**Kick-off: 1U rackmount kit for our network controllers**

Installers who put our two network controllers in a rack have nothing to fix them to, and once inside, the display, network port, reset and status light are out of reach. We need a 1U rackmount kit that takes either controller, one at a time, and brings those four things to the front. Controllers are sold separately. Plan for 30,000 kits a year, at a middle price, for indoor use.

**Targets**
- EIA-310, 1U, M6 rack screws; everything behind the ears passes a 450 mm opening.
- Empty, it reaches at most 60 mm behind the panel's face. Mass at most 600 g.
- Changing controllers, or controller size, needs no tool and no loose pieces, and the kit stays in the rack.
- Docking takes at most 30 N; a docked controller withstands a 30 N pull.
- A controller put in upside down must not touch live contacts.
- The kit's rear edge sags at most 1 mm under 10 N.
- It passes four-pair Ethernet with 12.95 W of PoE at 37 to 57 V, isolated to 1500 V.
- Only the rack screws show on the face. Leave a logo area at least 20 mm square.

**Controller interface** (provisional; mm, seen from the front, from the left flank, mid-height and display face)
- Small: 119.8 wide, 27.1 high, 47 deep. Large: 131.2 x 27.1 x 134, 0.6 kg.
- Display: needs a 38 x 16.5 view, centred at 23.5.
- Twelve flush pads on the display face, in 13 places at 2.54 pitch, centred at 94.8, mid-height. From the left: two 5 V light lines, ground, reset, an empty place, eight data pads.
- Two sockets in the same face, 4.2 across, 7 deep, 28 apart, centred 7 above the pads.
- A recess in each flank at mid-height, 13 high, 2 deep, from 27.7 to 33.7 behind the face.

The designer's answer:

**What the interface already decides**

The display and the pads share one face, so the contacts must sit between the controller and the panel. A controller loaded through the front would need a contact bar that swings across its face. It therefore goes in from the rear, display first, and presses onto fixed contacts. The price is that someone must reach behind the rack.

The large controller is 134 mm deep. A bay that housed all of it would reach about 145 mm behind the face, against the 60 allowed. The bay grips only the first 36 mm and the rest overhangs.

**One bay for two widths**

Within the bay, the controllers differ only in width, by 11.4 mm. A loose spacer would do, but the brief forbids loose pieces. I make the left wall the datum, so either display meets the window, and let the right wall slide 11.4 mm.

The slider is a U-shaped moulding, 60 mm long, inside the bay's sleeve. Two tongues run in grooves in the bay's front wall, whose ends stop it. At least 10 mm of its front edges bears on solid wall on each side of the grooves, so it can't tip into them.

A spring arm in its back, 25 x 14 x 2 mm, carries a tooth that drops into one of two notches in the cover. Pressed 21 mm from its root, the arm needs about 1.65 mm to free the tooth: 2300 MPa x 14 x 2³ / (4 x 21³) = 7 N/mm, so about 11.5 N. A rib in the bay stops the arm before it is overstrained.

**Aligning before touching**

Spring pins press on flush pads, so they tolerate small errors of depth but not of place. Two 4.0 mm pegs enter the 4.2 mm sockets and locate the controller within 0.1 mm. Their full diameter starts 4 mm behind the stop face. The longest pin, ground, stands 1.8 mm proud, so alignment comes 2.2 mm before contact. An upside-down controller stops on the 6.5 mm pegs, 4.7 mm short of the pins.

The bay's front wall is the hard stop. There the pins are pressed in by 1.4 of their 2 mm (ground by 1.8), 0.3 less once the catches hold, and their solder joints carry only the springs: 12 x 0.7 = 8.4 N.

**Holding and letting go**

A latch that needs a tool is ruled out, so each side wall has a moulded catch. Its arm is 12 mm wide, about 2.5 mm thick at the root and 23 mm long to the barb, which enters the recess by 1.5 mm. Passing the flank takes about 13 N sideways (2300 x 12 x 2.5³ / (4 x 23³) x 1.5). Over the 25 degree ramp, with friction of 0.2, that is about 10 N of push a side, or 20 N in all.

With a 30 N pull and the pins' push all on one barb, 38 N acts about 2.5 mm off the arm's axis. The root sees roughly 9 MPa, which is low for PC-ABS. The same offset bends the barb outward by about 95 x 23² / (2 x 2300 x 15.6) = 0.7 mm, however, so only part of its 1.5 mm still holds.

Paddles on the arms stand 4.5 mm behind the cover. Thumbs press them toward the panel, the barbs swing out, and the pins push the controller about 1 mm, past the barbs.

**Carrying the overhang**

The large controller's 5.9 N acts 67 mm behind its face, while the cover's mouth supports it at 36.5 mm. The mouth carries about 11 N and the pegs hold the nose down with 5 N. The mouth is 27.5 mm high for a 27.1 mm controller, which limits the tilt to about 0.5 degrees.

All this twists the panel. Take 10 N at the rear edge, 48 mm back, and 56 mm of panel between the bay's screws and the left rack screws. The status light's hole takes 25 mm of that length and leaves only two webs of 9.1 mm. The twist is 480 / 26,000 x (31 / 227 + 25 / 95) = 0.0074 rad, or about 0.35 mm of sag at the rear edge. The same sum for aluminium 1.5 mm thick gives 1.6 mm, so the panel is 2.5 mm.

**Getting network and reset to the front**

The jack and the spring pins could share one board. But the jack is 16.5 mm long, so its board lies 13 mm further back than the pins' board. Moving the bay back to match gives 66.7 mm of depth, over the limit. Two boards and a cable fit.

The jack stands upright on a board carried by four 15 mm standoffs, which take the push of the plug. Its shield stands on two legs, with its rim 1.8 mm clear of the board, for the 1500 V. At the connector the empty place leaves 4 mm between the data pins and the rest. The current is 12.95 / 37 = 0.35 A at most; the pins are rated 2 A each.

Reset is a bought tactile switch behind a 2 mm hole, worked with a pin.

**A status light around the logo**

A lone LED in a hole would need its own place beside the logo. Instead a diffusing polycarbonate ring frames a 22.4 mm opaque plate, and only a square outline about 1.1 mm wide lights up. Blue and white LEDs shine into four wings behind it. White foam, squeezed from 4 to 2.7 mm, pushes the ring forward and keeps light in. Four posts stop 0.3 mm short of the LED board, so a push on the logo lands on them.

**A face without fasteners**

Screws or rivets through the panel would show. Threaded aluminium bushes are stud-welded to its back instead: five 6 mm long and eight 15 mm long. Holes of 3.6 mm for the M3 screws take up weld scatter.

**Processes for 30,000 a year**

- Panel: 5052 aluminium, pierced and blanked with the burr to the rear, then powder coated after welding.
- Cover, bay and slider: PC-ABS V0, injection moulded and pulled front to back. Openings in the bay's front wall let tool blades reach under the barb and paddle, so no side slide is needed. A cover in 1 mm steel would weigh about 0.43 kg against 0.13 kg and take the kit to about 0.7 kg.
- Ring and logo plate: moulded in PC and ABS; the plate is painted to match the panel.
- Foam: die cut.
- Boards: FR4, with parts soldered on.
- Bought: jack, switch, spring-pin connector, bushes, screws, cables with their clips, and a rubber bumper that backs the dock board's cable headers.

**Order of assembly**

1. Weld the bushes to the panel and coat it.
2. Glue plate and foam to the ring, drop it in and screw on the LED board.
3. Screw on the port board; stick on the clips and bumper and lay the LED cable.
4. Screw the dock board to the bay, and the bay to the panel.
5. Drop in the slider and plug in both cables.
6. Fit the cover with four screws down its wells. It traps the slider.

**Check against the brief**

- Rack fit: met. The panel is 482.6 x 43.6 mm; the cover clears the 450 mm opening by 4.5 mm on its nearer side.
- Depth: met, 53.7 mm over the paddles, with the slider's play.
- Mass: met by calculation, about 0.4 kg against 0.6 (panel 0.13, cover 0.13, bay and slider 0.08, the rest about 0.05).
- No tool, no loose pieces, kit stays in the rack: met, given rear access, which the buyer must confirm.
- Docking force: about 20 N, to be tested.
- 30 N pull: not shown yet. With all of it on one barb, about 0.8 mm still holds; side play and the rounding of the recess's edge must be taken off that before release, and the result is to be tested.
- Upside down: met for the contacts. A peg can land on the display, however, so its window must withstand that; the controllers' designers have yet to say whether it does.
- Sag: about 0.35 mm, to be tested.
- Ethernet, PoE and 1500 V: to be tested.
- Clean face and logo area: met, 22.4 mm square against 20.
- Display view: met straight on, through a 38 x 16.5 mm window. The display lies 10.5 mm behind the panel's face, so from 30 degrees above, its top 6 mm is hidden; we must ask from what angle it has to be read.
- Middle price: not costed; quotes for tools, bought parts and assembly are needed.

Weak spots remain. The recesses, sockets and pads are provisional and must be confirmed on both controllers before tools are cut. The large controller's tail can droop about 1 mm from play alone, and about 1 mm more as the panel twists; 8 mm is free below it. A small controller held to the left in the wide setting will connect, but with one catch only. This stays open: the cover needs a size mark at each notch, which isn't in the model yet.

design.py (build123d, millimetres) builds the pieces and their assembly, and ends with product, the parts list, where each made piece names the folder of its shop programs. Its other words: bodies: what moves as one, the first standing still; joins: how the copies of a body hold; joints: a tree, each at 0 in the pose drawn; after: joints that move first; holds_by: the pair that keeps a setting, or hand, or load; stops: copies that meet at the end of a range; cables: drawn only; order: each copy with the way it comes from, and how far; show: about six seconds of the product at work; stands: false if it is held, hung or bolted down; mounted: what a wall, door or bench holds; limbs: a latch, tab or flap that bends as part of its piece; carries: the load of its use; yearly: how many are made in a year; spec: the ratings, loads, sizes and flows of such a product; tools: tool points with their payload.

FILE: design.py
"""1U rack dock: a network controller clicks into a bay behind the panel, which repeats its port, reset and light."""
from math import radians, sin, tan

from build123d import *

# Places are (x, z) from the middle of the panel; depths are y, behind its face.

# Panel: EIA-310, 1U, slots for M6
PANEL_W, PANEL_H, PANEL_T, PANEL_R = 482.6, 43.6, 2.5, 1.25
SLOT_L, SLOT_W, SLOT_PITCH = 11.5, 6.8, (465.1, 31.75)
RING_X, RING, RING_R = -204.8, 25.4, 1.5
WINDOW_X, WINDOW_W, WINDOW_H = -146.3, 38, 16.5
JACK_X, JACK_W, JACK_H, JACK_L, JACK_GAP = 158, 16.2, 13.4, 16.5, 0.3
RESET_X, RESET_D = 174.6, 2
OPENINGS = [(RING_X, RING, RING, RING_R), (WINDOW_X, WINDOW_W, WINDOW_H, 0.5),
            (JACK_X, JACK_W + 2 * JACK_GAP, JACK_H + 2 * JACK_GAP, 0.5)]

# Standoffs and what is screwed to them
SHORT, LONG, STANDOFF_D, THREAD_DEPTH = 6, 15, 6, 5.2
SCREW_L, SCREW_HOLE = 6, 3.6  # ISO 273 coarse: takes up the scatter of the stud welds
SHORT_Y, LONG_Y = PANEL_T + SHORT, PANEL_T + LONG
BOARD_T = 1.6
WALL, ROOT, DRAFT, PLAY = 2, 2.2, 0.5, 0.2  # ROOT: a tall wall's thickness at its foot
SLOPE = tan(radians(DRAFT))

# Cover
COVER_X, COVER_W, COVER_H, COVER_R, COVER_EDGE, COVER_BACK, COVER_DRAFT = -17, 407, 42.6, 4, 0.8, 49, 1
WELL_D, WELL_WALL, WELL_FLOOR = 7, 1.4, 1.6  # screw wells
COVER_SCREWS = [(-187, 12), (-187, -12), (74, 9), (118, -9)]
REGISTERS, REGISTER_PITCH, REGISTER_H, REGISTER_FIT, REGISTER_LEAD = 6, 30, 2.5, 0.05, 10  # lugs that locate it on the bay
END_GAP, POST_D = 0.4, 3

# The two controllers are sold apart. Measured from the left flank and the face, both have the maker's own docking features:
# at half height a recess 6 long in each flank and a row of flush pads on the face, and above that row two sockets 7 deep
LARGE, SMALL, CONTROLLER_H = 131.2, 119.8, 27.1
RECESS_AT, RECESS_H, RECESS_DEPTH = 27.7, 13, 2  # its front wall, which the barb holds
PADS_AT, SOCKET_D, SOCKET_PITCH, SOCKET_RISE = 94.8, 4.2, 28, 7

# Bay, measured from its left wall and its stop face; it follows the controllers and no standard
BAY_X, BAY_Y, BAY_W, BAY_H, BAY_R = -170, SHORT_Y + WALL, LARGE + 2 * PLAY, CONTROLLER_H + 2 * PLAY, 4.5
BAY_DEPTH = COVER_BACK - WALL - END_GAP - BAY_Y
TRAVEL, OVERTRAVEL, SLIDER_L, SLIDER_WALL, END_PLAY = LARGE - SMALL, 0.2, 60, 3.2, 0.15
SLIDER_X, SLIDER_Y = BAY_X + BAY_W, COVER_BACK - 2 * WALL - END_PLAY
SLEEVE_L, FLANGE_H, LUG, LUG_Z = BAY_W + SLIDER_L + BAY_R, 37, 6.3, 14.5
BAY_SCREWS = [(x, z) for x in (-LUG, SLEEVE_L + LUG) for z in (LUG_Z, -LUG_Z)]
GUIDE_D, GUIDE_L, GUIDE_TIP, GUIDE_LEAD = SOCKET_D - PLAY, 6.5, 1.2, 2.5
TONGUE_AT, TONGUE_L = SLIDER_L / 2, 16
TAB_ROOT, TAB_TIP, TAB_W, TAB_SWING = 30, 55, 14, 5.5  # locking tab and its swing in degrees
TOOTH_AT, TOOTH_W, TOOTH_H, TOOTH_LEAD, GRIP_W, GRIP_H, GRIP_PITCH = 51, 2.4, 1.8, 0.5, 6, 5.8, 3.2

# Catches, one in the bay's left wall and one in the slider, measured from that wall and the stop face
CATCH_W, CATCH_ROOT, CATCH_AT, BARB, RAMP, SLIT = RECESS_H - 1, 5, RECESS_AT + 0.3, RECESS_DEPTH - 0.3, 25, 1.5
CATCH_IN, CATCH_OUT = -0.4, -2.8  # the arm's faces at its foot
PADDLE_L, PADDLE_T, PADDLE_TOP, PADDLE_ROOM = 21, 3.2, 43, 3.8  # the thumb's paddle, and its room to swing outward
CATCH_SWING, PADDLE_STOP = 6, PADDLE_L + PADDLE_ROOM  # degrees; where its end is stopped
CATCH_AXIS, CATCH_SIDE, SLIDER_FOOT = (CATCH_IN + CATCH_OUT) / 2, CATCH_W / 2 + PLAY, BAY_Y - SLIDER_Y

# Docking connector and its board, from the connector's middle
DOCK_X, DOCK_Y, DOCK_WAYS, DOCK_PITCH = BAY_X + PLAY + PADS_AT, 4.5, 13, 2.54
GROUND_WAY, EMPTY_WAY, GROUND_LEAD = 2, 4, 0.4  # from 0 at the left: ground makes first, and a gap isolates the Ethernet pins
PIN_PLACES = {n: (DOCK_PITCH * (n - DOCK_WAYS // 2), 0) for n in range(DOCK_WAYS) if n != EMPTY_WAY}
DOCK_L, DOCK_H, PIN_FOOT, PIN_H, PIN_STROKE = DOCK_WAYS * DOCK_PITCH, 4, 2.3, 5.8, 2
DOCK_TOP = DOCK_Y + BOARD_T
PIN_PROUD = DOCK_TOP + PIN_H - BAY_Y  # what the controller presses them in by
DOCK_SCREW_D, DOCK_SCREW_L, DOCK_PILOT, BOSS_D = 2, 5.5, 1.6, 5  # thread-forming screws
DOCK_BOARD, DOCK_SCREWS, DOCK_HOLE = (-26, 142.5, 21), [(-22, -2), (22, 2), (106, 2)], 2.4  # board: left, right, height
DOCK_PORT_HEADER, DOCK_LED_HEADER, HEADER_H = (122, 1), (137, 0), 3.6
BUMPER_AT, BUMPER_D, BUMPER_H = 133, 10, DOCK_Y - PANEL_T  # bears the push on the two headers

# Status light, from the ring's middle
LOGO, GLUE_GAP = 22.4, 0.15
FLANGE, FLANGE_R, FLANGE_T, MASK_T = (26, 32), 1.5, 3.3, 4
POCKET, POCKET_R = [size - 2 * MASK_T for size in FLANGE], 1
LED_RADIUS, LED_ANGLE, PEG_D, PEG_PITCH, POST_RADIUS, POST_GAP = 9.2, 45, 2, 5, 6.5, 0.3
LED_BOARD, LED_SCREW, LED_HEADER = (-12.5, 23.5, 34), (COVER_SCREWS[0][0] - RING_X, 0), (0, 12)
LED_POSTS = [(-8.5, 11), (-8.5, -11)]  # of the cover, behind the board's free edge

# Port board, from the jack's middle
PORT_BOARD, PORT_HEADER = (-29, 24, 34), (-25.5, 0)
PORT_SCREWS = [(x, z) for x in (-16, 20) for z in (13, -13)]
SHIELD_T, SHIELD_LIFT, LEAD_L, PIN_ROW = 0.25, 1.8, 3, -2  # the shield ends clear of the board, for 1500 V
JACK_PINS = [(1.27 * (3.5 - n), PIN_ROW - 2.54 * (n % 2)) for n in range(8)]  # the usual 8P8C hole pattern
JACK_PEGS = [(side * 11.43 / 2, PIN_ROW + 6.35) for side in (-1, 1)]
JACK_TABS = [(side * (JACK_W - SHIELD_T) / 2, PIN_ROW + 2.5) for side in (-1, 1)]
SWITCH_PINS = [(RESET_X - JACK_X + x, z) for z in (2.25, -2.25) for x in (-3.25, 3.25)]
PIN_HOLE, PEG_HOLE, TAB_HOLE, SWITCH_HOLE = 0.9, 3.25, 1.6, 1.1
SWITCH_H, STEM_FOOT, STEM_TOP, RESET_STROKE = 3.5, 2, 13, 0.25

# Cables
CABLE_D, CLIP_AXIS, PORT_CLIP, LED_CLIPS = 4, 3, (96, 0), [(5, 14.5), (-112, 14.5)]

# RJ45 jack, IEC 60603-7: plug room, latch slots, catch and contact pitch
PLUG_W, PLUG_H, PLUG_FLOOR, PLUG_DEPTH, NOSE_DEPTH = 11.9, 6.8, -4.2, 8.6, 11
LATCH_W, LATCH_NECK, LATCH_STEP, LATCH_H, LATCH_CATCH, CONTACT_PITCH = 6.3, 4.06, 8.7, 10.4, 2.4, 1.02

LEFT, UP = (Align.MIN, Align.CENTER), (Align.CENTER, Align.CENTER, Align.MIN)
RIGHT_CATCH = Location((0, 0, SLIDER_FOOT), (0, 0, 180))  # on the slider


def make_panel():
    with BuildPart() as panel:
        with BuildSketch():
            RectangleRounded(PANEL_W, PANEL_H, PANEL_R)
            with GridLocations(*SLOT_PITCH, 2, 2):
                SlotOverall(SLOT_L, SLOT_W, mode=Mode.SUBTRACT)
            for x, width, height, radius in OPENINGS:
                with Locations((x, 0)):
                    RectangleRounded(width, height, radius, mode=Mode.SUBTRACT)
            with Locations((RESET_X, 0)):
                Circle(RESET_D / 2, mode=Mode.SUBTRACT)
        extrude(amount=PANEL_T)
    return panel.part


def cover_body(inset):
    """The cover's outside, or with one wall of inset the room in it."""
    with BuildPart() as body:
        with BuildSketch(), Locations((COVER_X, 0)):
            RectangleRounded(COVER_W - 2 * inset, COVER_H - 2 * inset, COVER_R - inset)
        extrude(amount=COVER_BACK - PANEL_T - inset, taper=COVER_DRAFT)
        fillet(body.edges().group_by(Axis.Z)[-1], COVER_EDGE)
    return body.part


def make_cover():
    back = COVER_BACK - PANEL_T
    inside = Plane.XY.offset(back - WALL)
    with BuildPart() as cover:
        add(cover_body(0))
        add(cover_body(WALL), mode=Mode.SUBTRACT)
        # Screw wells
        deep = back - LONG - WELL_FLOOR
        mouth = WELL_D / 2 + deep * SLOPE
        with Locations(Plane.XY.offset(LONG)), Locations(*COVER_SCREWS):
            Cone(WELL_D / 2 + WELL_WALL, mouth + WELL_WALL, back - LONG - WALL, align=UP)
            Cylinder(SCREW_HOLE / 2, WELL_FLOOR, align=UP, mode=Mode.SUBTRACT)
            with Locations((0, 0, WELL_FLOOR)):
                Cone(WELL_D / 2, mouth, deep, align=UP, mode=Mode.SUBTRACT)
        # Two posts back the LED board
        with BuildSketch(Plane.XY.offset(SHORT + BOARD_T + END_PLAY)), Locations((RING_X, 0)), Locations(*LED_POSTS):
            Circle(POST_D / 2)
        extrude(amount=back - WALL - SHORT - BOARD_T, taper=-DRAFT)
        # Mouth of the bay, with a lead-in all round; closer in height than the drafted sleeve, it keeps the controller level
        spread = BAY_DEPTH * SLOPE
        with BuildSketch(inside), Locations((BAY_X - spread, 0)):
            RectangleRounded(BAY_W + 2 * spread, BAY_H, BAY_R, align=LEFT)
        extrude(amount=WALL, taper=-20, mode=Mode.SUBTRACT)
        # Lugs above and below the sleeve carry its mouth; a fork on its end wall sets the tab's notches true to the bay
        rim = ROOT - 2 * spread
        with BuildSketch(inside):
            with Locations((BAY_X + SLEEVE_L / 2, 0)), GridLocations(REGISTER_PITCH, BAY_H + 2 * (spread + rim + REGISTER_FIT + WALL), REGISTERS, 2):
                Rectangle(WALL, 2 * WALL)
            with Locations((BAY_X + SLEEVE_L + ROOT / 2, 0)), GridLocations(rim + 2 * REGISTER_FIT + WALL, 0, 2, 1):
                Rectangle(WALL, BAY_H / 2)
        extrude(amount=-REGISTER_H, taper=REGISTER_LEAD)
        # Slots for the two paddles, of which the left one ends at the stop, and the tab's slot with a notch for each setting
        with BuildSketch(inside):
            with Locations((BAY_X - PADDLE_STOP, 0)):
                RectangleRounded(BAY_W + 2 * PADDLE_STOP + WALL + 2 * OVERTRAVEL, RECESS_H, 0.5, align=LEFT)
            with Locations((SLIDER_X + TOOTH_AT - TRAVEL / 2, 0)):
                RectangleRounded(TRAVEL + 3 * GRIP_PITCH, GRIP_W + 3 * PLAY, 0.5)
                with GridLocations(TRAVEL, 0, 2, 1):
                    Rectangle(TOOTH_W + PLAY, TAB_W + 3 * PLAY)
        extrude(amount=WALL, taper=-COVER_DRAFT, mode=Mode.SUBTRACT)
    return cover.part


def catch_outline():
    """A catch from the side: up its back and out along the paddle, then down over the ramp, the barb and its face."""
    ramp_top = CATCH_AT + 0.5 + (BARB - CATCH_IN) / tan(radians(RAMP))
    knee = ramp_top - PADDLE_T / 2
    return [(CATCH_OUT, 0), (CATCH_OUT - knee * SLOPE, knee), (-PADDLE_L, PADDLE_TOP - PADDLE_T), (0.1 - PADDLE_L, PADDLE_TOP - 0.4),
            (1 - PADDLE_L, PADDLE_TOP), (CATCH_IN, ramp_top), (BARB - 0.05, CATCH_AT + 0.5), (BARB, CATCH_AT),
            (CATCH_IN + CATCH_AT * SLOPE, CATCH_AT), (CATCH_IN, 0)]


def catch_strip(outline):
    """An outline, as wide as a catch and with its draft."""
    with BuildPart() as strip:
        with BuildSketch(Plane.XZ):
            Polygon(*outline, align=None)
        extrude(amount=CATCH_W, both=True)
        with BuildSketch():
            Rectangle(4 * PADDLE_L, CATCH_W)
        extrude(amount=PADDLE_TOP + 1, taper=DRAFT, mode=Mode.INTERSECT)
    return strip.part


def catch_room():
    """What a wall gives up for a catch: its foot, and above the root a slit to each side and the paddle's swing."""
    with BuildPart() as room:
        with BuildSketch():
            Rectangle(4 * ROOT, CATCH_W)
        extrude(amount=CATCH_ROOT, taper=DRAFT)
        with BuildSketch(Plane.XY.offset(CATCH_ROOT)), Locations((PADDLE_TOP * SLOPE - PADDLE_STOP, 0)):
            Rectangle(PADDLE_STOP + 2 * BARB, CATCH_W + 2 * SLIT, align=LEFT)
        extrude(amount=PADDLE_TOP, taper=-DRAFT)
    return room.part


def make_bay():
    window = WINDOW_X + WINDOW_W / 2 - BAY_X + 0.5 - CATCH_IN, WINDOW_H + 1
    dock = DOCK_X - BAY_X
    with BuildPart() as bay:
        # Sleeve, open to the rear
        with BuildSketch(), Locations((-ROOT, 0)):
            RectangleRounded(SLEEVE_L + 2 * ROOT, BAY_H + 2 * ROOT, BAY_R + ROOT, align=LEFT)
        extrude(amount=BAY_DEPTH, taper=DRAFT)
        with BuildSketch():
            RectangleRounded(SLEEVE_L, BAY_H, BAY_R, align=LEFT)
        extrude(amount=BAY_DEPTH, taper=-DRAFT, mode=Mode.SUBTRACT)
        # Left catch
        add(catch_room(), mode=Mode.SUBTRACT)
        add(catch_strip(catch_outline()))
        # Rib that stops the locking tab
        with BuildSketch(), Locations((BAY_W + TAB_TIP - TRAVEL / 2, 0)):
            Rectangle(TRAVEL + 4, WALL)
        extrude(amount=SLIDER_Y - BAY_Y - (TAB_TIP - TAB_ROOT) * sin(radians(TAB_SWING)), taper=DRAFT)
        # Front wall with its lugs: the controller's stop
        with BuildSketch():
            with Locations((SLEEVE_L / 2, 0)):
                RectangleRounded(SLEEVE_L + 2 * LUG + 8, FLANGE_H, 2)
            with Locations((CATCH_OUT - LUG, 0)):
                RectangleRounded(2 * LUG, window[1], 1, mode=Mode.SUBTRACT)
        extrude(amount=-WALL, taper=DRAFT)
        # Two guide pegs align the controller before the pins touch, and stop one that is upside down or out of place
        with Locations((dock, -SOCKET_RISE)), GridLocations(SOCKET_PITCH, 0, 2, 1):
            Cylinder(GUIDE_D / 2, GUIDE_L - GUIDE_LEAD, align=UP)
            with Locations((0, 0, GUIDE_L - GUIDE_LEAD)):
                Cone(GUIDE_D / 2, GUIDE_TIP / 2, GUIDE_LEAD, align=UP)
        # Collar that shades the display, and bosses for the dock board
        with BuildSketch(Plane.XY.offset(-WALL)), Locations((CATCH_IN - WALL, 0)):
            RectangleRounded(window[0] + 2 * WALL, window[1] + 2 * WALL, WALL, align=LEFT)
        extrude(amount=PLAY - SHORT, taper=DRAFT)
        with BuildSketch(Plane.XY.offset(-WALL)), Locations((dock, 0)), Locations(*DOCK_SCREWS):
            Circle(BOSS_D / 2)
        extrude(amount=DOCK_TOP - SHORT_Y, taper=DRAFT)
        # Window, the opening that locates the connector, the slider's two grooves and the screw holes
        with BuildSketch():
            with Locations((CATCH_IN, 0)):
                Rectangle(*window, align=LEFT)
            with Locations((dock, 0)):
                RectangleRounded(DOCK_L + PLAY, DOCK_PITCH + PLAY, 0.2)
            with Locations((BAY_W + TONGUE_AT - TRAVEL / 2, 0)), GridLocations(0, BAY_H - WALL, 1, 2):
                Rectangle(TONGUE_L + TRAVEL + 2 * OVERTRAVEL, WALL)
            with Locations(*BAY_SCREWS):
                Circle(SCREW_HOLE / 2)
        extrude(amount=-WALL - SHORT, taper=-DRAFT, mode=Mode.SUBTRACT)
        with Locations((dock, 0)), Locations(*DOCK_SCREWS):  # pilot holes
            Hole(DOCK_PILOT / 2)
    return bay.part


def make_slider():
    """The bay's right wall, with the right catch. Its back lies on z = 0 and carries the locking tab."""
    deep = -SLIDER_FOOT - END_PLAY
    height = BAY_H - 2 * PLAY + 2 * deep * SLOPE
    with BuildPart() as slider:
        # Wall, top and bottom
        with BuildSketch():
            RectangleRounded(SLIDER_L, height, 1, align=LEFT)
        extrude(amount=-deep - WALL, taper=DRAFT)
        with BuildSketch(), Locations((SLIDER_WALL, 0)):
            RectangleRounded(SLIDER_L, height - 2 * ROOT, 0.5, align=LEFT)
        extrude(amount=-deep - WALL, taper=-DRAFT, mode=Mode.SUBTRACT)
        # Back, with a lead-in for the controller
        with BuildSketch():
            RectangleRounded(SLIDER_L, height, 1, align=LEFT)
        extrude(amount=WALL, taper=20)
        # Right catch, and the rib that stops its paddle
        add(RIGHT_CATCH * catch_room(), mode=Mode.SUBTRACT)
        add(RIGHT_CATCH * catch_strip(catch_outline()))
        with BuildSketch(Plane.XY.offset(WALL)), Locations((PADDLE_STOP, 0)):
            Rectangle(WALL, CATCH_W, align=LEFT)
        extrude(amount=WALL + END_PLAY, taper=DRAFT)
        # The front edges bear on the bay's front wall to each side of two tongues
        with BuildSketch(Plane.XY.offset(-deep)):
            Rectangle(SLIDER_L, BAY_H, align=LEFT)
            with Locations((TONGUE_AT, 0)):
                Rectangle(TONGUE_L, 2 * BAY_H, mode=Mode.SUBTRACT)
        extrude(amount=-WALL, mode=Mode.SUBTRACT)
        # Spring arm, cut free on three sides
        with BuildSketch() as slit, Locations((TAB_ROOT, 0)):
            Rectangle(TAB_TIP - TAB_ROOT + SLIT, TAB_W + 2 * SLIT, align=LEFT)
            Rectangle(TAB_TIP - TAB_ROOT, TAB_W, align=LEFT, mode=Mode.SUBTRACT)
            fillet(slit.vertices(), 0.6)
        extrude(amount=WALL, mode=Mode.SUBTRACT)
        # Tooth, whose tapered tip finds the notch from the end stop, and three ribs on a spine for the finger
        with BuildSketch(Plane.XY.offset(WALL)), Locations((TOOTH_AT, 0)):
            Rectangle(TOOTH_W, TAB_W)
        tooth = extrude(amount=TOOTH_H - TOOTH_LEAD, taper=DRAFT)
        extrude(tooth.faces().sort_by(Axis.Z)[-1], amount=TOOTH_LEAD, taper=30)
        with BuildSketch(Plane.XY.offset(WALL)), Locations((TOOTH_AT, 0)), GridLocations(GRIP_PITCH, 0, 3, 1):
            RectangleRounded(GRIP_PITCH / 2, GRIP_W, 0.5)
        extrude(amount=GRIP_H, taper=DRAFT)
        with BuildSketch(Plane.XY.offset(WALL)), Locations((TOOTH_AT, 0)):
            Rectangle(2 * GRIP_PITCH, GRIP_PITCH / 2)
        extrude(amount=GRIP_H - 0.8, taper=DRAFT)
    return slider.part


def make_light_ring():
    """The square band stands on z = 0; flange, wings and posts lie behind it."""
    floor = Plane.XY.offset(-WALL)
    with BuildPart() as ring:
        with BuildSketch():
            RectangleRounded(RING - 2 * PLAY, RING - 2 * PLAY, RING_R - PLAY)
            RectangleRounded(LOGO + 2 * GLUE_GAP, LOGO + 2 * GLUE_GAP, 0.4, mode=Mode.SUBTRACT)
        extrude(amount=PANEL_T, taper=DRAFT)
        # Flange, hollowed from behind
        with BuildSketch():
            RectangleRounded(*FLANGE, FLANGE_R)
        extrude(amount=-FLANGE_T, taper=DRAFT)
        with BuildSketch(floor):
            RectangleRounded(*POCKET, POCKET_R)
        extrude(amount=WALL - FLANGE_T, taper=-DRAFT, mode=Mode.SUBTRACT)
        # Four tapered wings take the light in near the corners; the foam holds the ring forward, and four posts stop a push
        with BuildSketch(floor), PolarLocations(LED_RADIUS, 4, LED_ANGLE):
            Rectangle(2.6, 8)
        extrude(amount=WALL - FLANGE_T, taper=30)
        with BuildSketch(floor), PolarLocations(POST_RADIUS, 4):
            Circle(1.1)
        extrude(amount=WALL + POST_GAP - SHORT, taper=DRAFT)
        with GridLocations(PEG_PITCH, 0, 2, 1):
            Hole(PEG_D / 2 + GLUE_GAP)
    return ring.part


def make_logo_plate():
    with BuildPart() as plate:
        with BuildSketch():
            RectangleRounded(LOGO, LOGO, 0.4)
        extrude(amount=PANEL_T, taper=DRAFT)
        with BuildSketch(), GridLocations(PEG_PITCH, 0, 2, 1):  # pegs
            Circle(PEG_D / 2)
        extrude(amount=-WALL, taper=DRAFT)
    return plate.part


def make_light_mask():  # foam frame at its free thickness
    with BuildPart() as mask:
        with BuildSketch():
            RectangleRounded(*FLANGE, FLANGE_R)
            RectangleRounded(*POCKET, POCKET_R, mode=Mode.SUBTRACT)
        extrude(amount=MASK_T)
    return mask.part


def bare_board(size, *holes):
    left, right, height = size
    with BuildPart() as board:
        with BuildSketch():
            with Locations((left, 0)):
                RectangleRounded(right - left, height, 1.5, align=LEFT)
            for diameter, places in holes:
                with Locations(*places):
                    Circle(diameter / 2, mode=Mode.SUBTRACT)
        extrude(amount=BOARD_T)
    return board.part


def make_led_board():
    with BuildPart() as board:
        add(bare_board(LED_BOARD, (SCREW_HOLE, [LED_SCREW])))
        with BuildSketch(), Locations((4 - RING_X, 0)), Locations(*COVER_SCREWS[:2]):  # notches that locate it on the cover's standoffs
            SlotCenterToCenter(8, STANDOFF_D + 3 * PLAY)
        extrude(amount=BOARD_T, mode=Mode.SUBTRACT)
    return board.part


def make_dock_board():
    return bare_board(DOCK_BOARD, (DOCK_HOLE, DOCK_SCREWS))


def make_port_board():
    return bare_board(PORT_BOARD, (SCREW_HOLE, PORT_SCREWS), (SWITCH_HOLE, SWITCH_PINS),
                      (PIN_HOLE, JACK_PINS), (PEG_HOLE, JACK_PEGS), (TAB_HOLE, JACK_TABS))

def make_jack():
    face = Plane.XY.offset(JACK_L)
    with BuildPart() as jack:
        Box(JACK_W - 2 * SHIELD_T, JACK_H - 2 * SHIELD_T, JACK_L - SHIELD_T, align=UP)
        # Room for the plug, its nose and its latch; the latch's shoulders catch behind the narrow neck
        for width, height, start, end in ((PLUG_W, PLUG_H, 0, PLUG_DEPTH), (LATCH_W, LATCH_STEP, 0, NOSE_DEPTH),
                                          (LATCH_NECK, LATCH_H, 0, LATCH_CATCH), (LATCH_W, LATCH_H, LATCH_CATCH, NOSE_DEPTH)):
            with BuildSketch(face.offset(-start)), Locations((0, PLUG_FLOOR + height / 2)):
                Rectangle(width, height)
            extrude(amount=start - end, mode=Mode.SUBTRACT)
        with BuildSketch():  # pins and pegs
            for hole, places in ((PIN_HOLE, JACK_PINS), (PEG_HOLE, JACK_PEGS)):
                with Locations(*places):
                    Circle(hole / 2 - 0.15)
        extrude(amount=-LEAD_L)
    return jack.part


def make_jack_shield():
    side = JACK_W / 2
    with BuildPart() as shield:
        with Locations((0, 0, SHIELD_LIFT)):
            Box(JACK_W, JACK_H, JACK_L - SHIELD_LIFT, align=UP)
        Box(JACK_W - 2 * SHIELD_T, JACK_H - 2 * SHIELD_T, JACK_L - SHIELD_T, align=UP, mode=Mode.SUBTRACT)
        with BuildSketch(Plane.XY.offset(JACK_L)):
            for width, height in ((PLUG_W, PLUG_H), (LATCH_W, LATCH_STEP), (LATCH_NECK, LATCH_H)):
                with Locations((0, PLUG_FLOOR + height / 2)):
                    Rectangle(width + 0.6, height + 0.3)
        extrude(amount=-SHIELD_T, mode=Mode.SUBTRACT)
        # Earthing fingers as they sit, bent against a bare patch of the panel's back, and two legs with solder tabs
        with BuildSketch(Plane.XZ):
            Polygon((side, LONG - 6), (side + 1.4, LONG), (side + 1.1, LONG), (side, LONG - 4.8), align=None)
            mirror(about=Plane.YZ)
        extrude(amount=1.5, both=True)
        for width, length in ((2.2, SHIELD_LIFT), (1, -LEAD_L)):
            with BuildSketch(), Locations(*JACK_TABS):
                Rectangle(SHIELD_T, width)
            extrude(amount=length)
    return shield.part


def make_jack_contact():  # a gilt wire that slopes up from the floor of the jack
    with BuildPart() as contact:
        with BuildSketch(Plane.YZ):
            Polygon((0, 0), (0, -0.8), (1.6, -5.4), (1.9, -5.3), align=None)
        extrude(amount=0.22, both=True)
    return contact.part


def make_reset_switch():
    with BuildPart() as switch:
        Box(6, 6, SWITCH_H, align=UP)
        with Locations((JACK_X - RESET_X, 0, -LEAD_L)), Locations(*SWITCH_PINS):
            Cylinder(0.3, LEAD_L + 1, align=UP)
        with Locations((0, 0, SWITCH_H)):
            Hole(1.8, SWITCH_H - STEM_FOOT + RESET_STROKE)
    return switch.part


def make_reset_button():
    with BuildPart() as stem:
        Cylinder(1.75, STEM_TOP - STEM_FOOT, align=UP)
    return stem.part


def make_dock_connector():
    with BuildPart() as connector:
        Box(DOCK_L, DOCK_PITCH, DOCK_H, align=UP)
        with Locations((0, 0, PIN_FOOT - PIN_STROKE)):
            Box(DOCK_L - 1, 1.7, PIN_STROKE + 1, align=UP, mode=Mode.SUBTRACT)
            with Locations(*PIN_PLACES.values()):
                Cylinder(0.55, DOCK_H, align=UP, mode=Mode.SUBTRACT)
    return connector.part


def make_spring_pins():
    with BuildPart() as pins:
        for way, place in PIN_PLACES.items():
            with Locations(place):
                Cylinder(0.5, PIN_H - PIN_FOOT + GROUND_LEAD * (way == GROUND_WAY), align=UP)
        fillet(pins.edges().filter_by(GeomType.CIRCLE).filter_by_position(Axis.Z, 1, PIN_H), 0.4)
        Box(DOCK_L - 1.1, 1.6, 1, align=UP)
    return pins.part


def make_cable_clip():
    with BuildPart() as clip:
        Box(16, 8, 0.8, align=UP)
        Box(6, CABLE_D + 3, CABLE_D + 1.6, align=UP)
        with BuildSketch(Plane.YZ), Locations((0, CLIP_AXIS)):
            Circle(CABLE_D / 2 + 0.2)
            Rectangle(CABLE_D - 1, CABLE_D, align=(Align.CENTER, Align.MIN))
        extrude(amount=3, both=True, mode=Mode.SUBTRACT)
    return clip.part


def make_standoff(length):  # flanged stud-weld bush, M3
    with BuildPart() as standoff:
        Cylinder(STANDOFF_D / 2 + 0.75, 0.8, align=UP)
        Cylinder(STANDOFF_D / 2, length, align=UP)
        with Locations((0, 0, length)):
            Hole(1.5, THREAD_DEPTH)
    return standoff.part


def make_bumper():
    with BuildPart() as bumper:
        Cone(BUMPER_D / 2 - 0.8, BUMPER_D / 2, BUMPER_H, align=(Align.CENTER, Align.CENTER, Align.MAX))
    return bumper.part


def make_screw(d, length, head_d, head_h):  # pan head with a cross recess
    with BuildPart() as screw:
        Cylinder(head_d / 2, head_h, align=UP)
        fillet(screw.edges().sort_by(Axis.Z)[-1], head_h / 2)
        Cylinder(d / 2, length, align=(Align.CENTER, Align.CENTER, Align.MAX))
        with Locations((0, 0, head_h)), PolarLocations(0, 2, angular_range=180):
            Box(d, d / 4, head_h, mode=Mode.SUBTRACT)
    return screw.part


def at(x, y, z=0):
    return [x, y, PANEL_H / 2 + z]


def front(x, y, z=0):
    """The piece's z points out of the panel's face."""
    return Location(at(x, y, z), (90, 0, 0))


def rear(x, y, z=0):
    """The piece's z points into the rack."""
    return Location(at(x, y, z), (-90, 0, 0))


def copies(name, first, last):
    return [f"{name}-{n}" for n in range(first, last + 1)]


LED_AT = [(RING_X + LED_SCREW[0], LED_SCREW[1])]
BAY_AT = [(BAY_X + x, z) for x, z in BAY_SCREWS]
PORT_AT = [(JACK_X + x, z) for x, z in PORT_SCREWS]
COVER_AT = [(x, -y) for x, y in COVER_SCREWS]  # in a piece that faces the rear, y points down
DOCK_AT = [(DOCK_X + x, -y) for x, y in DOCK_SCREWS]

if __name__ == "__main__":
    short, long, contact = make_standoff(SHORT), make_standoff(LONG), make_jack_contact()
    screw, board_screw, clip = make_screw(3, SCREW_L, 5.6, 2.4), make_screw(DOCK_SCREW_D, DOCK_SCREW_L, 3.8, 1.65), make_cable_clip()
    assembly = Compound(children=[
        front(0, PANEL_T) * make_panel(),  # Panel-1
        *[rear(x, PANEL_T, z) * short for x, z in LED_AT + BAY_AT],  # Short standoff
        *[rear(x, PANEL_T, z) * long for x, z in PORT_AT + COVER_AT],  # Long standoff
        front(RING_X, PANEL_T) * make_light_ring(),  # Light ring-1
        front(RING_X, PANEL_T) * make_logo_plate(),  # Logo plate-1
        front(RING_X, (PANEL_T + FLANGE_T + SHORT_Y + MASK_T) / 2) * make_light_mask(),  # Light mask-1
        front(RING_X, SHORT_Y + BOARD_T) * make_led_board(),  # LED board-1
        front(JACK_X, LONG_Y + BOARD_T) * make_port_board(),  # Port board-1
        front(JACK_X, LONG_Y) * make_jack(),  # RJ45 jack-1
        front(JACK_X, LONG_Y) * make_jack_shield(),  # Jack shield-1
        *[front(JACK_X + CONTACT_PITCH * (3.5 - n), LONG_Y - JACK_L + LATCH_CATCH, PLUG_FLOOR) * contact for n in range(8)],  # Jack contact
        front(RESET_X, LONG_Y) * make_reset_switch(),  # Reset switch-1
        front(RESET_X, LONG_Y - STEM_FOOT) * make_reset_button(),  # Reset button-1
        rear(BAY_X, BAY_Y) * make_bay(),  # Bay-1
        rear(SLIDER_X, SLIDER_Y) * make_slider(),  # Slider-1
        rear(DOCK_X, DOCK_Y) * make_dock_board(),  # Dock board-1
        rear(DOCK_X, DOCK_TOP) * make_dock_connector(),  # Dock connector-1
        rear(DOCK_X, DOCK_TOP + PIN_FOOT) * make_spring_pins(),  # Spring pins-1
        *[front(x, DOCK_Y, z) * board_screw for x, z in DOCK_AT],  # Board screw
        front(DOCK_X + BUMPER_AT, PANEL_T) * make_bumper(),  # Bumper-1
        *[rear(x, PANEL_T, z) * clip for x, z in [PORT_CLIP, *LED_CLIPS]],  # Cable clip
        rear(0, PANEL_T) * make_cover(),  # Cover-1
        *[rear(x, SHORT_Y + BOARD_T, z) * screw for x, z in LED_AT],  # Screw
        *[rear(x, LONG_Y + BOARD_T, z) * screw for x, z in PORT_AT],  # Screw
        *[rear(x, BAY_Y, z) * screw for x, z in BAY_AT],  # Screw
        *[rear(x, LONG_Y + WELL_FLOOR, z) * screw for x, z in COVER_AT],  # Screw
    ])

STANDOFFS = copies("Short standoff", 1, 5) + copies("Long standoff", 1, 8)
CONTACTS, STUCK_ON = copies("Jack contact", 1, 8), ["Bumper-1", *copies("Cable clip", 1, 3)]
JACK = "shielded RJ45 jack, upright, 8P8C, for boards, 1500 V"
SWITCH = "tactile switch 6 x 6 x 13, 1.6 N"
CONNECTOR = "spring-pin connector, 12 pins in 13 ways at 2.54, 5.8 high, ground 6.2, stroke 2, 0.7 N and 2 A a pin"
BEHIND, BEFORE = [0, 1, 0], [0, -1, 0]

product = {
    "name": "1U rack dock for a network controller",
    "yearly": 30000,
    "pieces": {
        "Panel": {"folder": "panel", "material": "aluminium 5052-H32", "finish": "#c6c4c8 paint"},  # the paint is a powder coat
        "Cover": {"folder": "cover", "material": "PC-ABS V0", "finish": "#28282a plastic"},
        "Bay": {"folder": "bay", "material": "PC-ABS V0", "finish": "#28282a plastic"},
        "Slider": {"folder": "slider", "material": "PC-ABS V0", "finish": "#28282a plastic"},
        "Light ring": {"folder": "light_ring", "material": "PC", "finish": "frosted plastic"},
        "Logo plate": {"folder": "logo_plate", "material": "ABS", "finish": "#c6c4c8 paint"},
        "Light mask": {"folder": "light_mask", "material": "foam", "finish": "white foam"},
        "LED board": {"folder": "led_board", "material": "FR4", "finish": "white plastic"},
        "Dock board": {"folder": "dock_board", "material": "FR4", "finish": "green plastic"},
        "Port board": {"folder": "port_board", "material": "FR4", "finish": "green plastic"},
        "RJ45 jack": {"bought": JACK, "finish": "black plastic", "grams": 3},
        "Jack shield": {"bought": JACK, "finish": "nickel", "material": "brass C260"},
        "Jack contact": {"bought": JACK, "finish": "gold", "material": "phosphor bronze"},
        "Reset switch": {"bought": SWITCH, "finish": "black plastic", "grams": 0.3},
        "Reset button": {"bought": SWITCH, "finish": "black plastic", "grams": 0.1},
        "Dock connector": {"bought": CONNECTOR, "finish": "black plastic", "grams": 1},
        "Spring pins": {"bought": CONNECTOR, "finish": "gold", "material": "brass C360"},
        "Cable clip": {"bought": "self-adhesive cable clip for cables to 4 mm", "material": "PA6", "finish": "white plastic", "grams": 0.4},
        **{name: {"bought": f"stud-weld bush, thread M3, {STANDOFF_D} x {length}, aluminium", "material": "aluminium 5052-H32", "finish": "aluminium",
                  "threads": [{"male": False, "d": 3, "pitch": 0.5, "from": [0, 0, length], "to": [0, 0, length - THREAD_DEPTH]}]}
           for name, length in (("Short standoff", SHORT), ("Long standoff", LONG))},
        "Screw": {"bought": f"ISO7045 M3x{SCREW_L}"},
        "Board screw": {"bought": f"TAPPING {DOCK_SCREW_D}x{DOCK_SCREW_L}"},
        "Bumper": {"bought": f"FOOT {BUMPER_D}x{BUMPER_H:g}"},
        # Four M6 rack screws and their cage nuts are packed loose; the controller is sold apart
    },
    "bodies": {"frame": [], "slider": ["Slider-1"], "button": ["Reset button-1"], "pins": ["Spring pins-1"]},
    "joins": [
        *[[standoff, "Panel-1", "weld"] for standoff in STANDOFFS],  # capacitor-discharge stud welds
        ["Logo plate-1", "Light ring-1", "glue"], ["Light mask-1", "Light ring-1", "glue"], *[[part, "Panel-1", "glue"] for part in STUCK_ON],
        *[[part, "Port board-1", "solder"] for part in ("RJ45 jack-1", "Jack shield-1", "Reset switch-1")],
        ["Dock connector-1", "Dock board-1", "solder"],
    ],
    "joints": [
        {"name": "resize", "type": "slide", "on": "frame", "moves": "slider", "at": at(SLIDER_X + TONGUE_AT, BAY_Y), "axis": [-1, 0, 0],
         "range": [-OVERTRAVEL, TRAVEL + OVERTRAVEL], "after": {"tab": TAB_SWING}, "holds_by": ["tab", "Cover-1"]},
        {"name": "reset", "type": "slide", "on": "frame", "moves": "button", "at": at(RESET_X, PANEL_T), "axis": BEHIND, "range": [0, RESET_STROKE]},
        {"name": "contact", "type": "slide", "on": "frame", "moves": "pins", "at": at(DOCK_X, BAY_Y), "axis": BEFORE, "range": [0, PIN_STROKE]},
    ],
    "limbs": [
        {"name": "tab", "of": "Slider-1", "box": [[TAB_ROOT, -TAB_W / 2 - 0.5, -0.5], [TAB_TIP + 0.5, TAB_W / 2 + 0.5, WALL + GRIP_H + 0.5]],
         "at": at(SLIDER_X + TAB_ROOT, SLIDER_Y + WALL / 2), "axis": [0, 0, -1], "range": [0, TAB_SWING]},
        {"name": "left catch", "of": "Bay-1", "box": [[-PADDLE_L - 1, -CATCH_SIDE, CATCH_ROOT], [BARB + 1, CATCH_SIDE, PADDLE_TOP + 1]],
         "at": at(BAY_X + CATCH_AXIS, BAY_Y + CATCH_ROOT), "axis": [0, 0, 1], "range": [0, CATCH_SWING]},
        {"name": "right catch", "of": "Slider-1",
         "box": [[-BARB - 1, -CATCH_SIDE, SLIDER_FOOT + CATCH_ROOT], [PADDLE_L + 1, CATCH_SIDE, SLIDER_FOOT + PADDLE_TOP + 1]],
         "at": at(SLIDER_X - CATCH_AXIS, BAY_Y + CATCH_ROOT), "axis": [0, 0, -1], "range": [0, CATCH_SWING]},
    ],
    "stops": [
        *[{"joint": "resize", "at": end, "between": ["Slider-1", "Bay-1"]} for end in (-OVERTRAVEL, TRAVEL + OVERTRAVEL)],
        {"joint": "tab", "at": TAB_SWING, "between": ["tab", "Bay-1"]},
        *[{"joint": name, "at": CATCH_SWING, "between": [name, stop]} for name, stop in (("left catch", "Cover-1"), ("right catch", "Slider-1"))],
    ],
    "cables": [
        # Four twisted pairs, reset and ground, from the dock board to the port board
        {"d": CABLE_D, "finish": "grey rubber", "through": [
            ["frame", at(DOCK_X + DOCK_PORT_HEADER[0], DOCK_TOP + HEADER_H, -DOCK_PORT_HEADER[1]), BEHIND], ["frame", at(68, 26), [1, 0, 0]],
            ["frame", at(PORT_CLIP[0], PANEL_T + CLIP_AXIS), [1, 0, 0]], ["frame", at(JACK_X + PORT_BOARD[0] + 1, LONG_Y - HEADER_H / 2), [1, 0, 0]]]},
        # Blue, white and ground, between the panel and the bay, where the cover can't pinch them, to the LED board
        {"d": 2, "finish": "black rubber", "through": [
            ["frame", at(DOCK_X + DOCK_LED_HEADER[0], DOCK_TOP + HEADER_H), BEHIND], ["frame", at(53, 15, 8), [-1, 0, 0]],
            *[["frame", at(x, (DOCK_TOP + SHORT_Y) / 2, z), [-1, 0, 0]] for x, z in ((39, 8), (20, 12))],
            *[["frame", at(x, PANEL_T + CLIP_AXIS, z), [-1, 0, 0]] for x, z in LED_CLIPS],
            ["frame", at(BAY_X + 4, PANEL_T + CLIP_AXIS, 14), [-1, 0, 0]], ["frame", at(BAY_X - 3, PANEL_T + CLIP_AXIS, 11), [-1, 0, -1]],
            ["frame", at(BAY_X - 8, BAY_Y, 6), BEHIND], ["frame", at(LED_AT[0][0], 16, 6), [-1, 0, 0]],
            ["frame", at(RING_X + LED_HEADER[0], SHORT_Y + BOARD_T + HEADER_H, LED_HEADER[1]), BEFORE]]},
    ],
    "order": [
        {"put": ["Panel-1"]},
        {"put": STANDOFFS, "from": BEHIND, "travel": 20},
        {"group": "light", "steps": [{"put": ["Light ring-1"]}, {"put": ["Logo plate-1"], "from": BEFORE, "travel": 10},
                                     {"put": ["Light mask-1"], "from": BEHIND, "travel": 10}]},
        {"put": ["@light"], "from": BEHIND, "travel": 25},
        {"put": ["LED board-1"], "from": BEHIND, "travel": 25},
        {"put": ["Screw-1"], "from": BEHIND, "travel": 25},
        {"group": "port", "steps": [{"put": ["Port board-1"]}, {"put": ["RJ45 jack-1", "Jack shield-1", *CONTACTS], "from": BEFORE, "travel": 10},
                                    {"put": ["Reset switch-1", "Reset button-1"], "from": BEFORE, "travel": 25}]},
        {"put": ["@port"], "from": BEHIND, "travel": 30},
        {"put": copies("Screw", 2, 5), "from": BEHIND, "travel": 20},
        {"put": STUCK_ON, "from": BEHIND, "travel": 20},  # the LED cable is laid in its clips after this step
        {"group": "contacts", "steps": [{"put": ["Dock board-1"]}, {"put": ["Dock connector-1", "Spring pins-1"], "from": BEHIND, "travel": 10}]},
        {"group": "dock", "steps": [{"put": ["Bay-1"]}, {"put": ["@contacts"], "from": BEFORE, "travel": 15},
                                    {"put": copies("Board screw", 1, 3), "from": BEFORE, "travel": 15}]},
        {"put": ["@dock"], "from": BEHIND, "travel": 30},
        {"put": copies("Screw", 6, 9), "from": BEHIND, "travel": 55},
        {"put": ["Slider-1"], "from": BEHIND, "travel": 50},  # both cables are plugged in after this step
        {"put": ["Cover-1"], "from": BEHIND, "travel": 60},
        {"put": copies("Screw", 10, 13), "from": BEHIND, "travel": 45},
    ],
    "show": [
        {"move": {"tab": TAB_SWING}, "seconds": 0.5}, {"move": {"resize": TRAVEL}, "seconds": 1}, {"move": {"tab": 0}, "seconds": 0.4},
        {"move": {"left catch": CATCH_SWING, "right catch": CATCH_SWING}, "seconds": 0.6},
        {"move": {"contact": PIN_PROUD, "left catch": 0, "right catch": 0}, "seconds": 0.5},
        {"light": True, "seconds": 2}, {"move": {"reset": RESET_STROKE}, "seconds": 0.5}, {"move": {"reset": 0}, "seconds": 0.5},
    ],
    "carries": [{"on": ["Bay-1"], "newtons": 10}],
    "stands": False,
    "mounted": ["Panel-1"],
    "spec": {
        "size": [PANEL_W, None, PANEL_H], "volts": 48, "watts": 12.95,  # passed on to the controller; the light takes 0.3 W
        "mates": [["Panel-1", "rack 19 1U"], ["RJ45 jack-1", "RJ45 jack"]],
        "swap": {"pull": BEFORE, "grip": "Panel-1", "tools": True},  # the dock, after four rack screws; the controller comes out at the rear, with both paddles pressed
        "loads": [{"on": "Bay-1", "newtons": 30, "way": BEHIND, "at": at(BAY_X + BARB / 2, BAY_Y + CATCH_AT)},
                  {"on": "Slider-1", "newtons": 30, "way": BEHIND, "at": at(SLIDER_X - BARB / 2, BAY_Y + CATCH_AT)},
                  {"on": "Bay-1", "newtons": 30, "way": BEFORE, "at": at(BAY_X + LARGE / 2, BAY_Y)},
                  {"on": "Bay-1", "newtons": 20, "way": [0, 0, -1], "at": at(BAY_X + LARGE / 2, BAY_Y + BAY_DEPTH, -BAY_H / 2)}],
    },
}
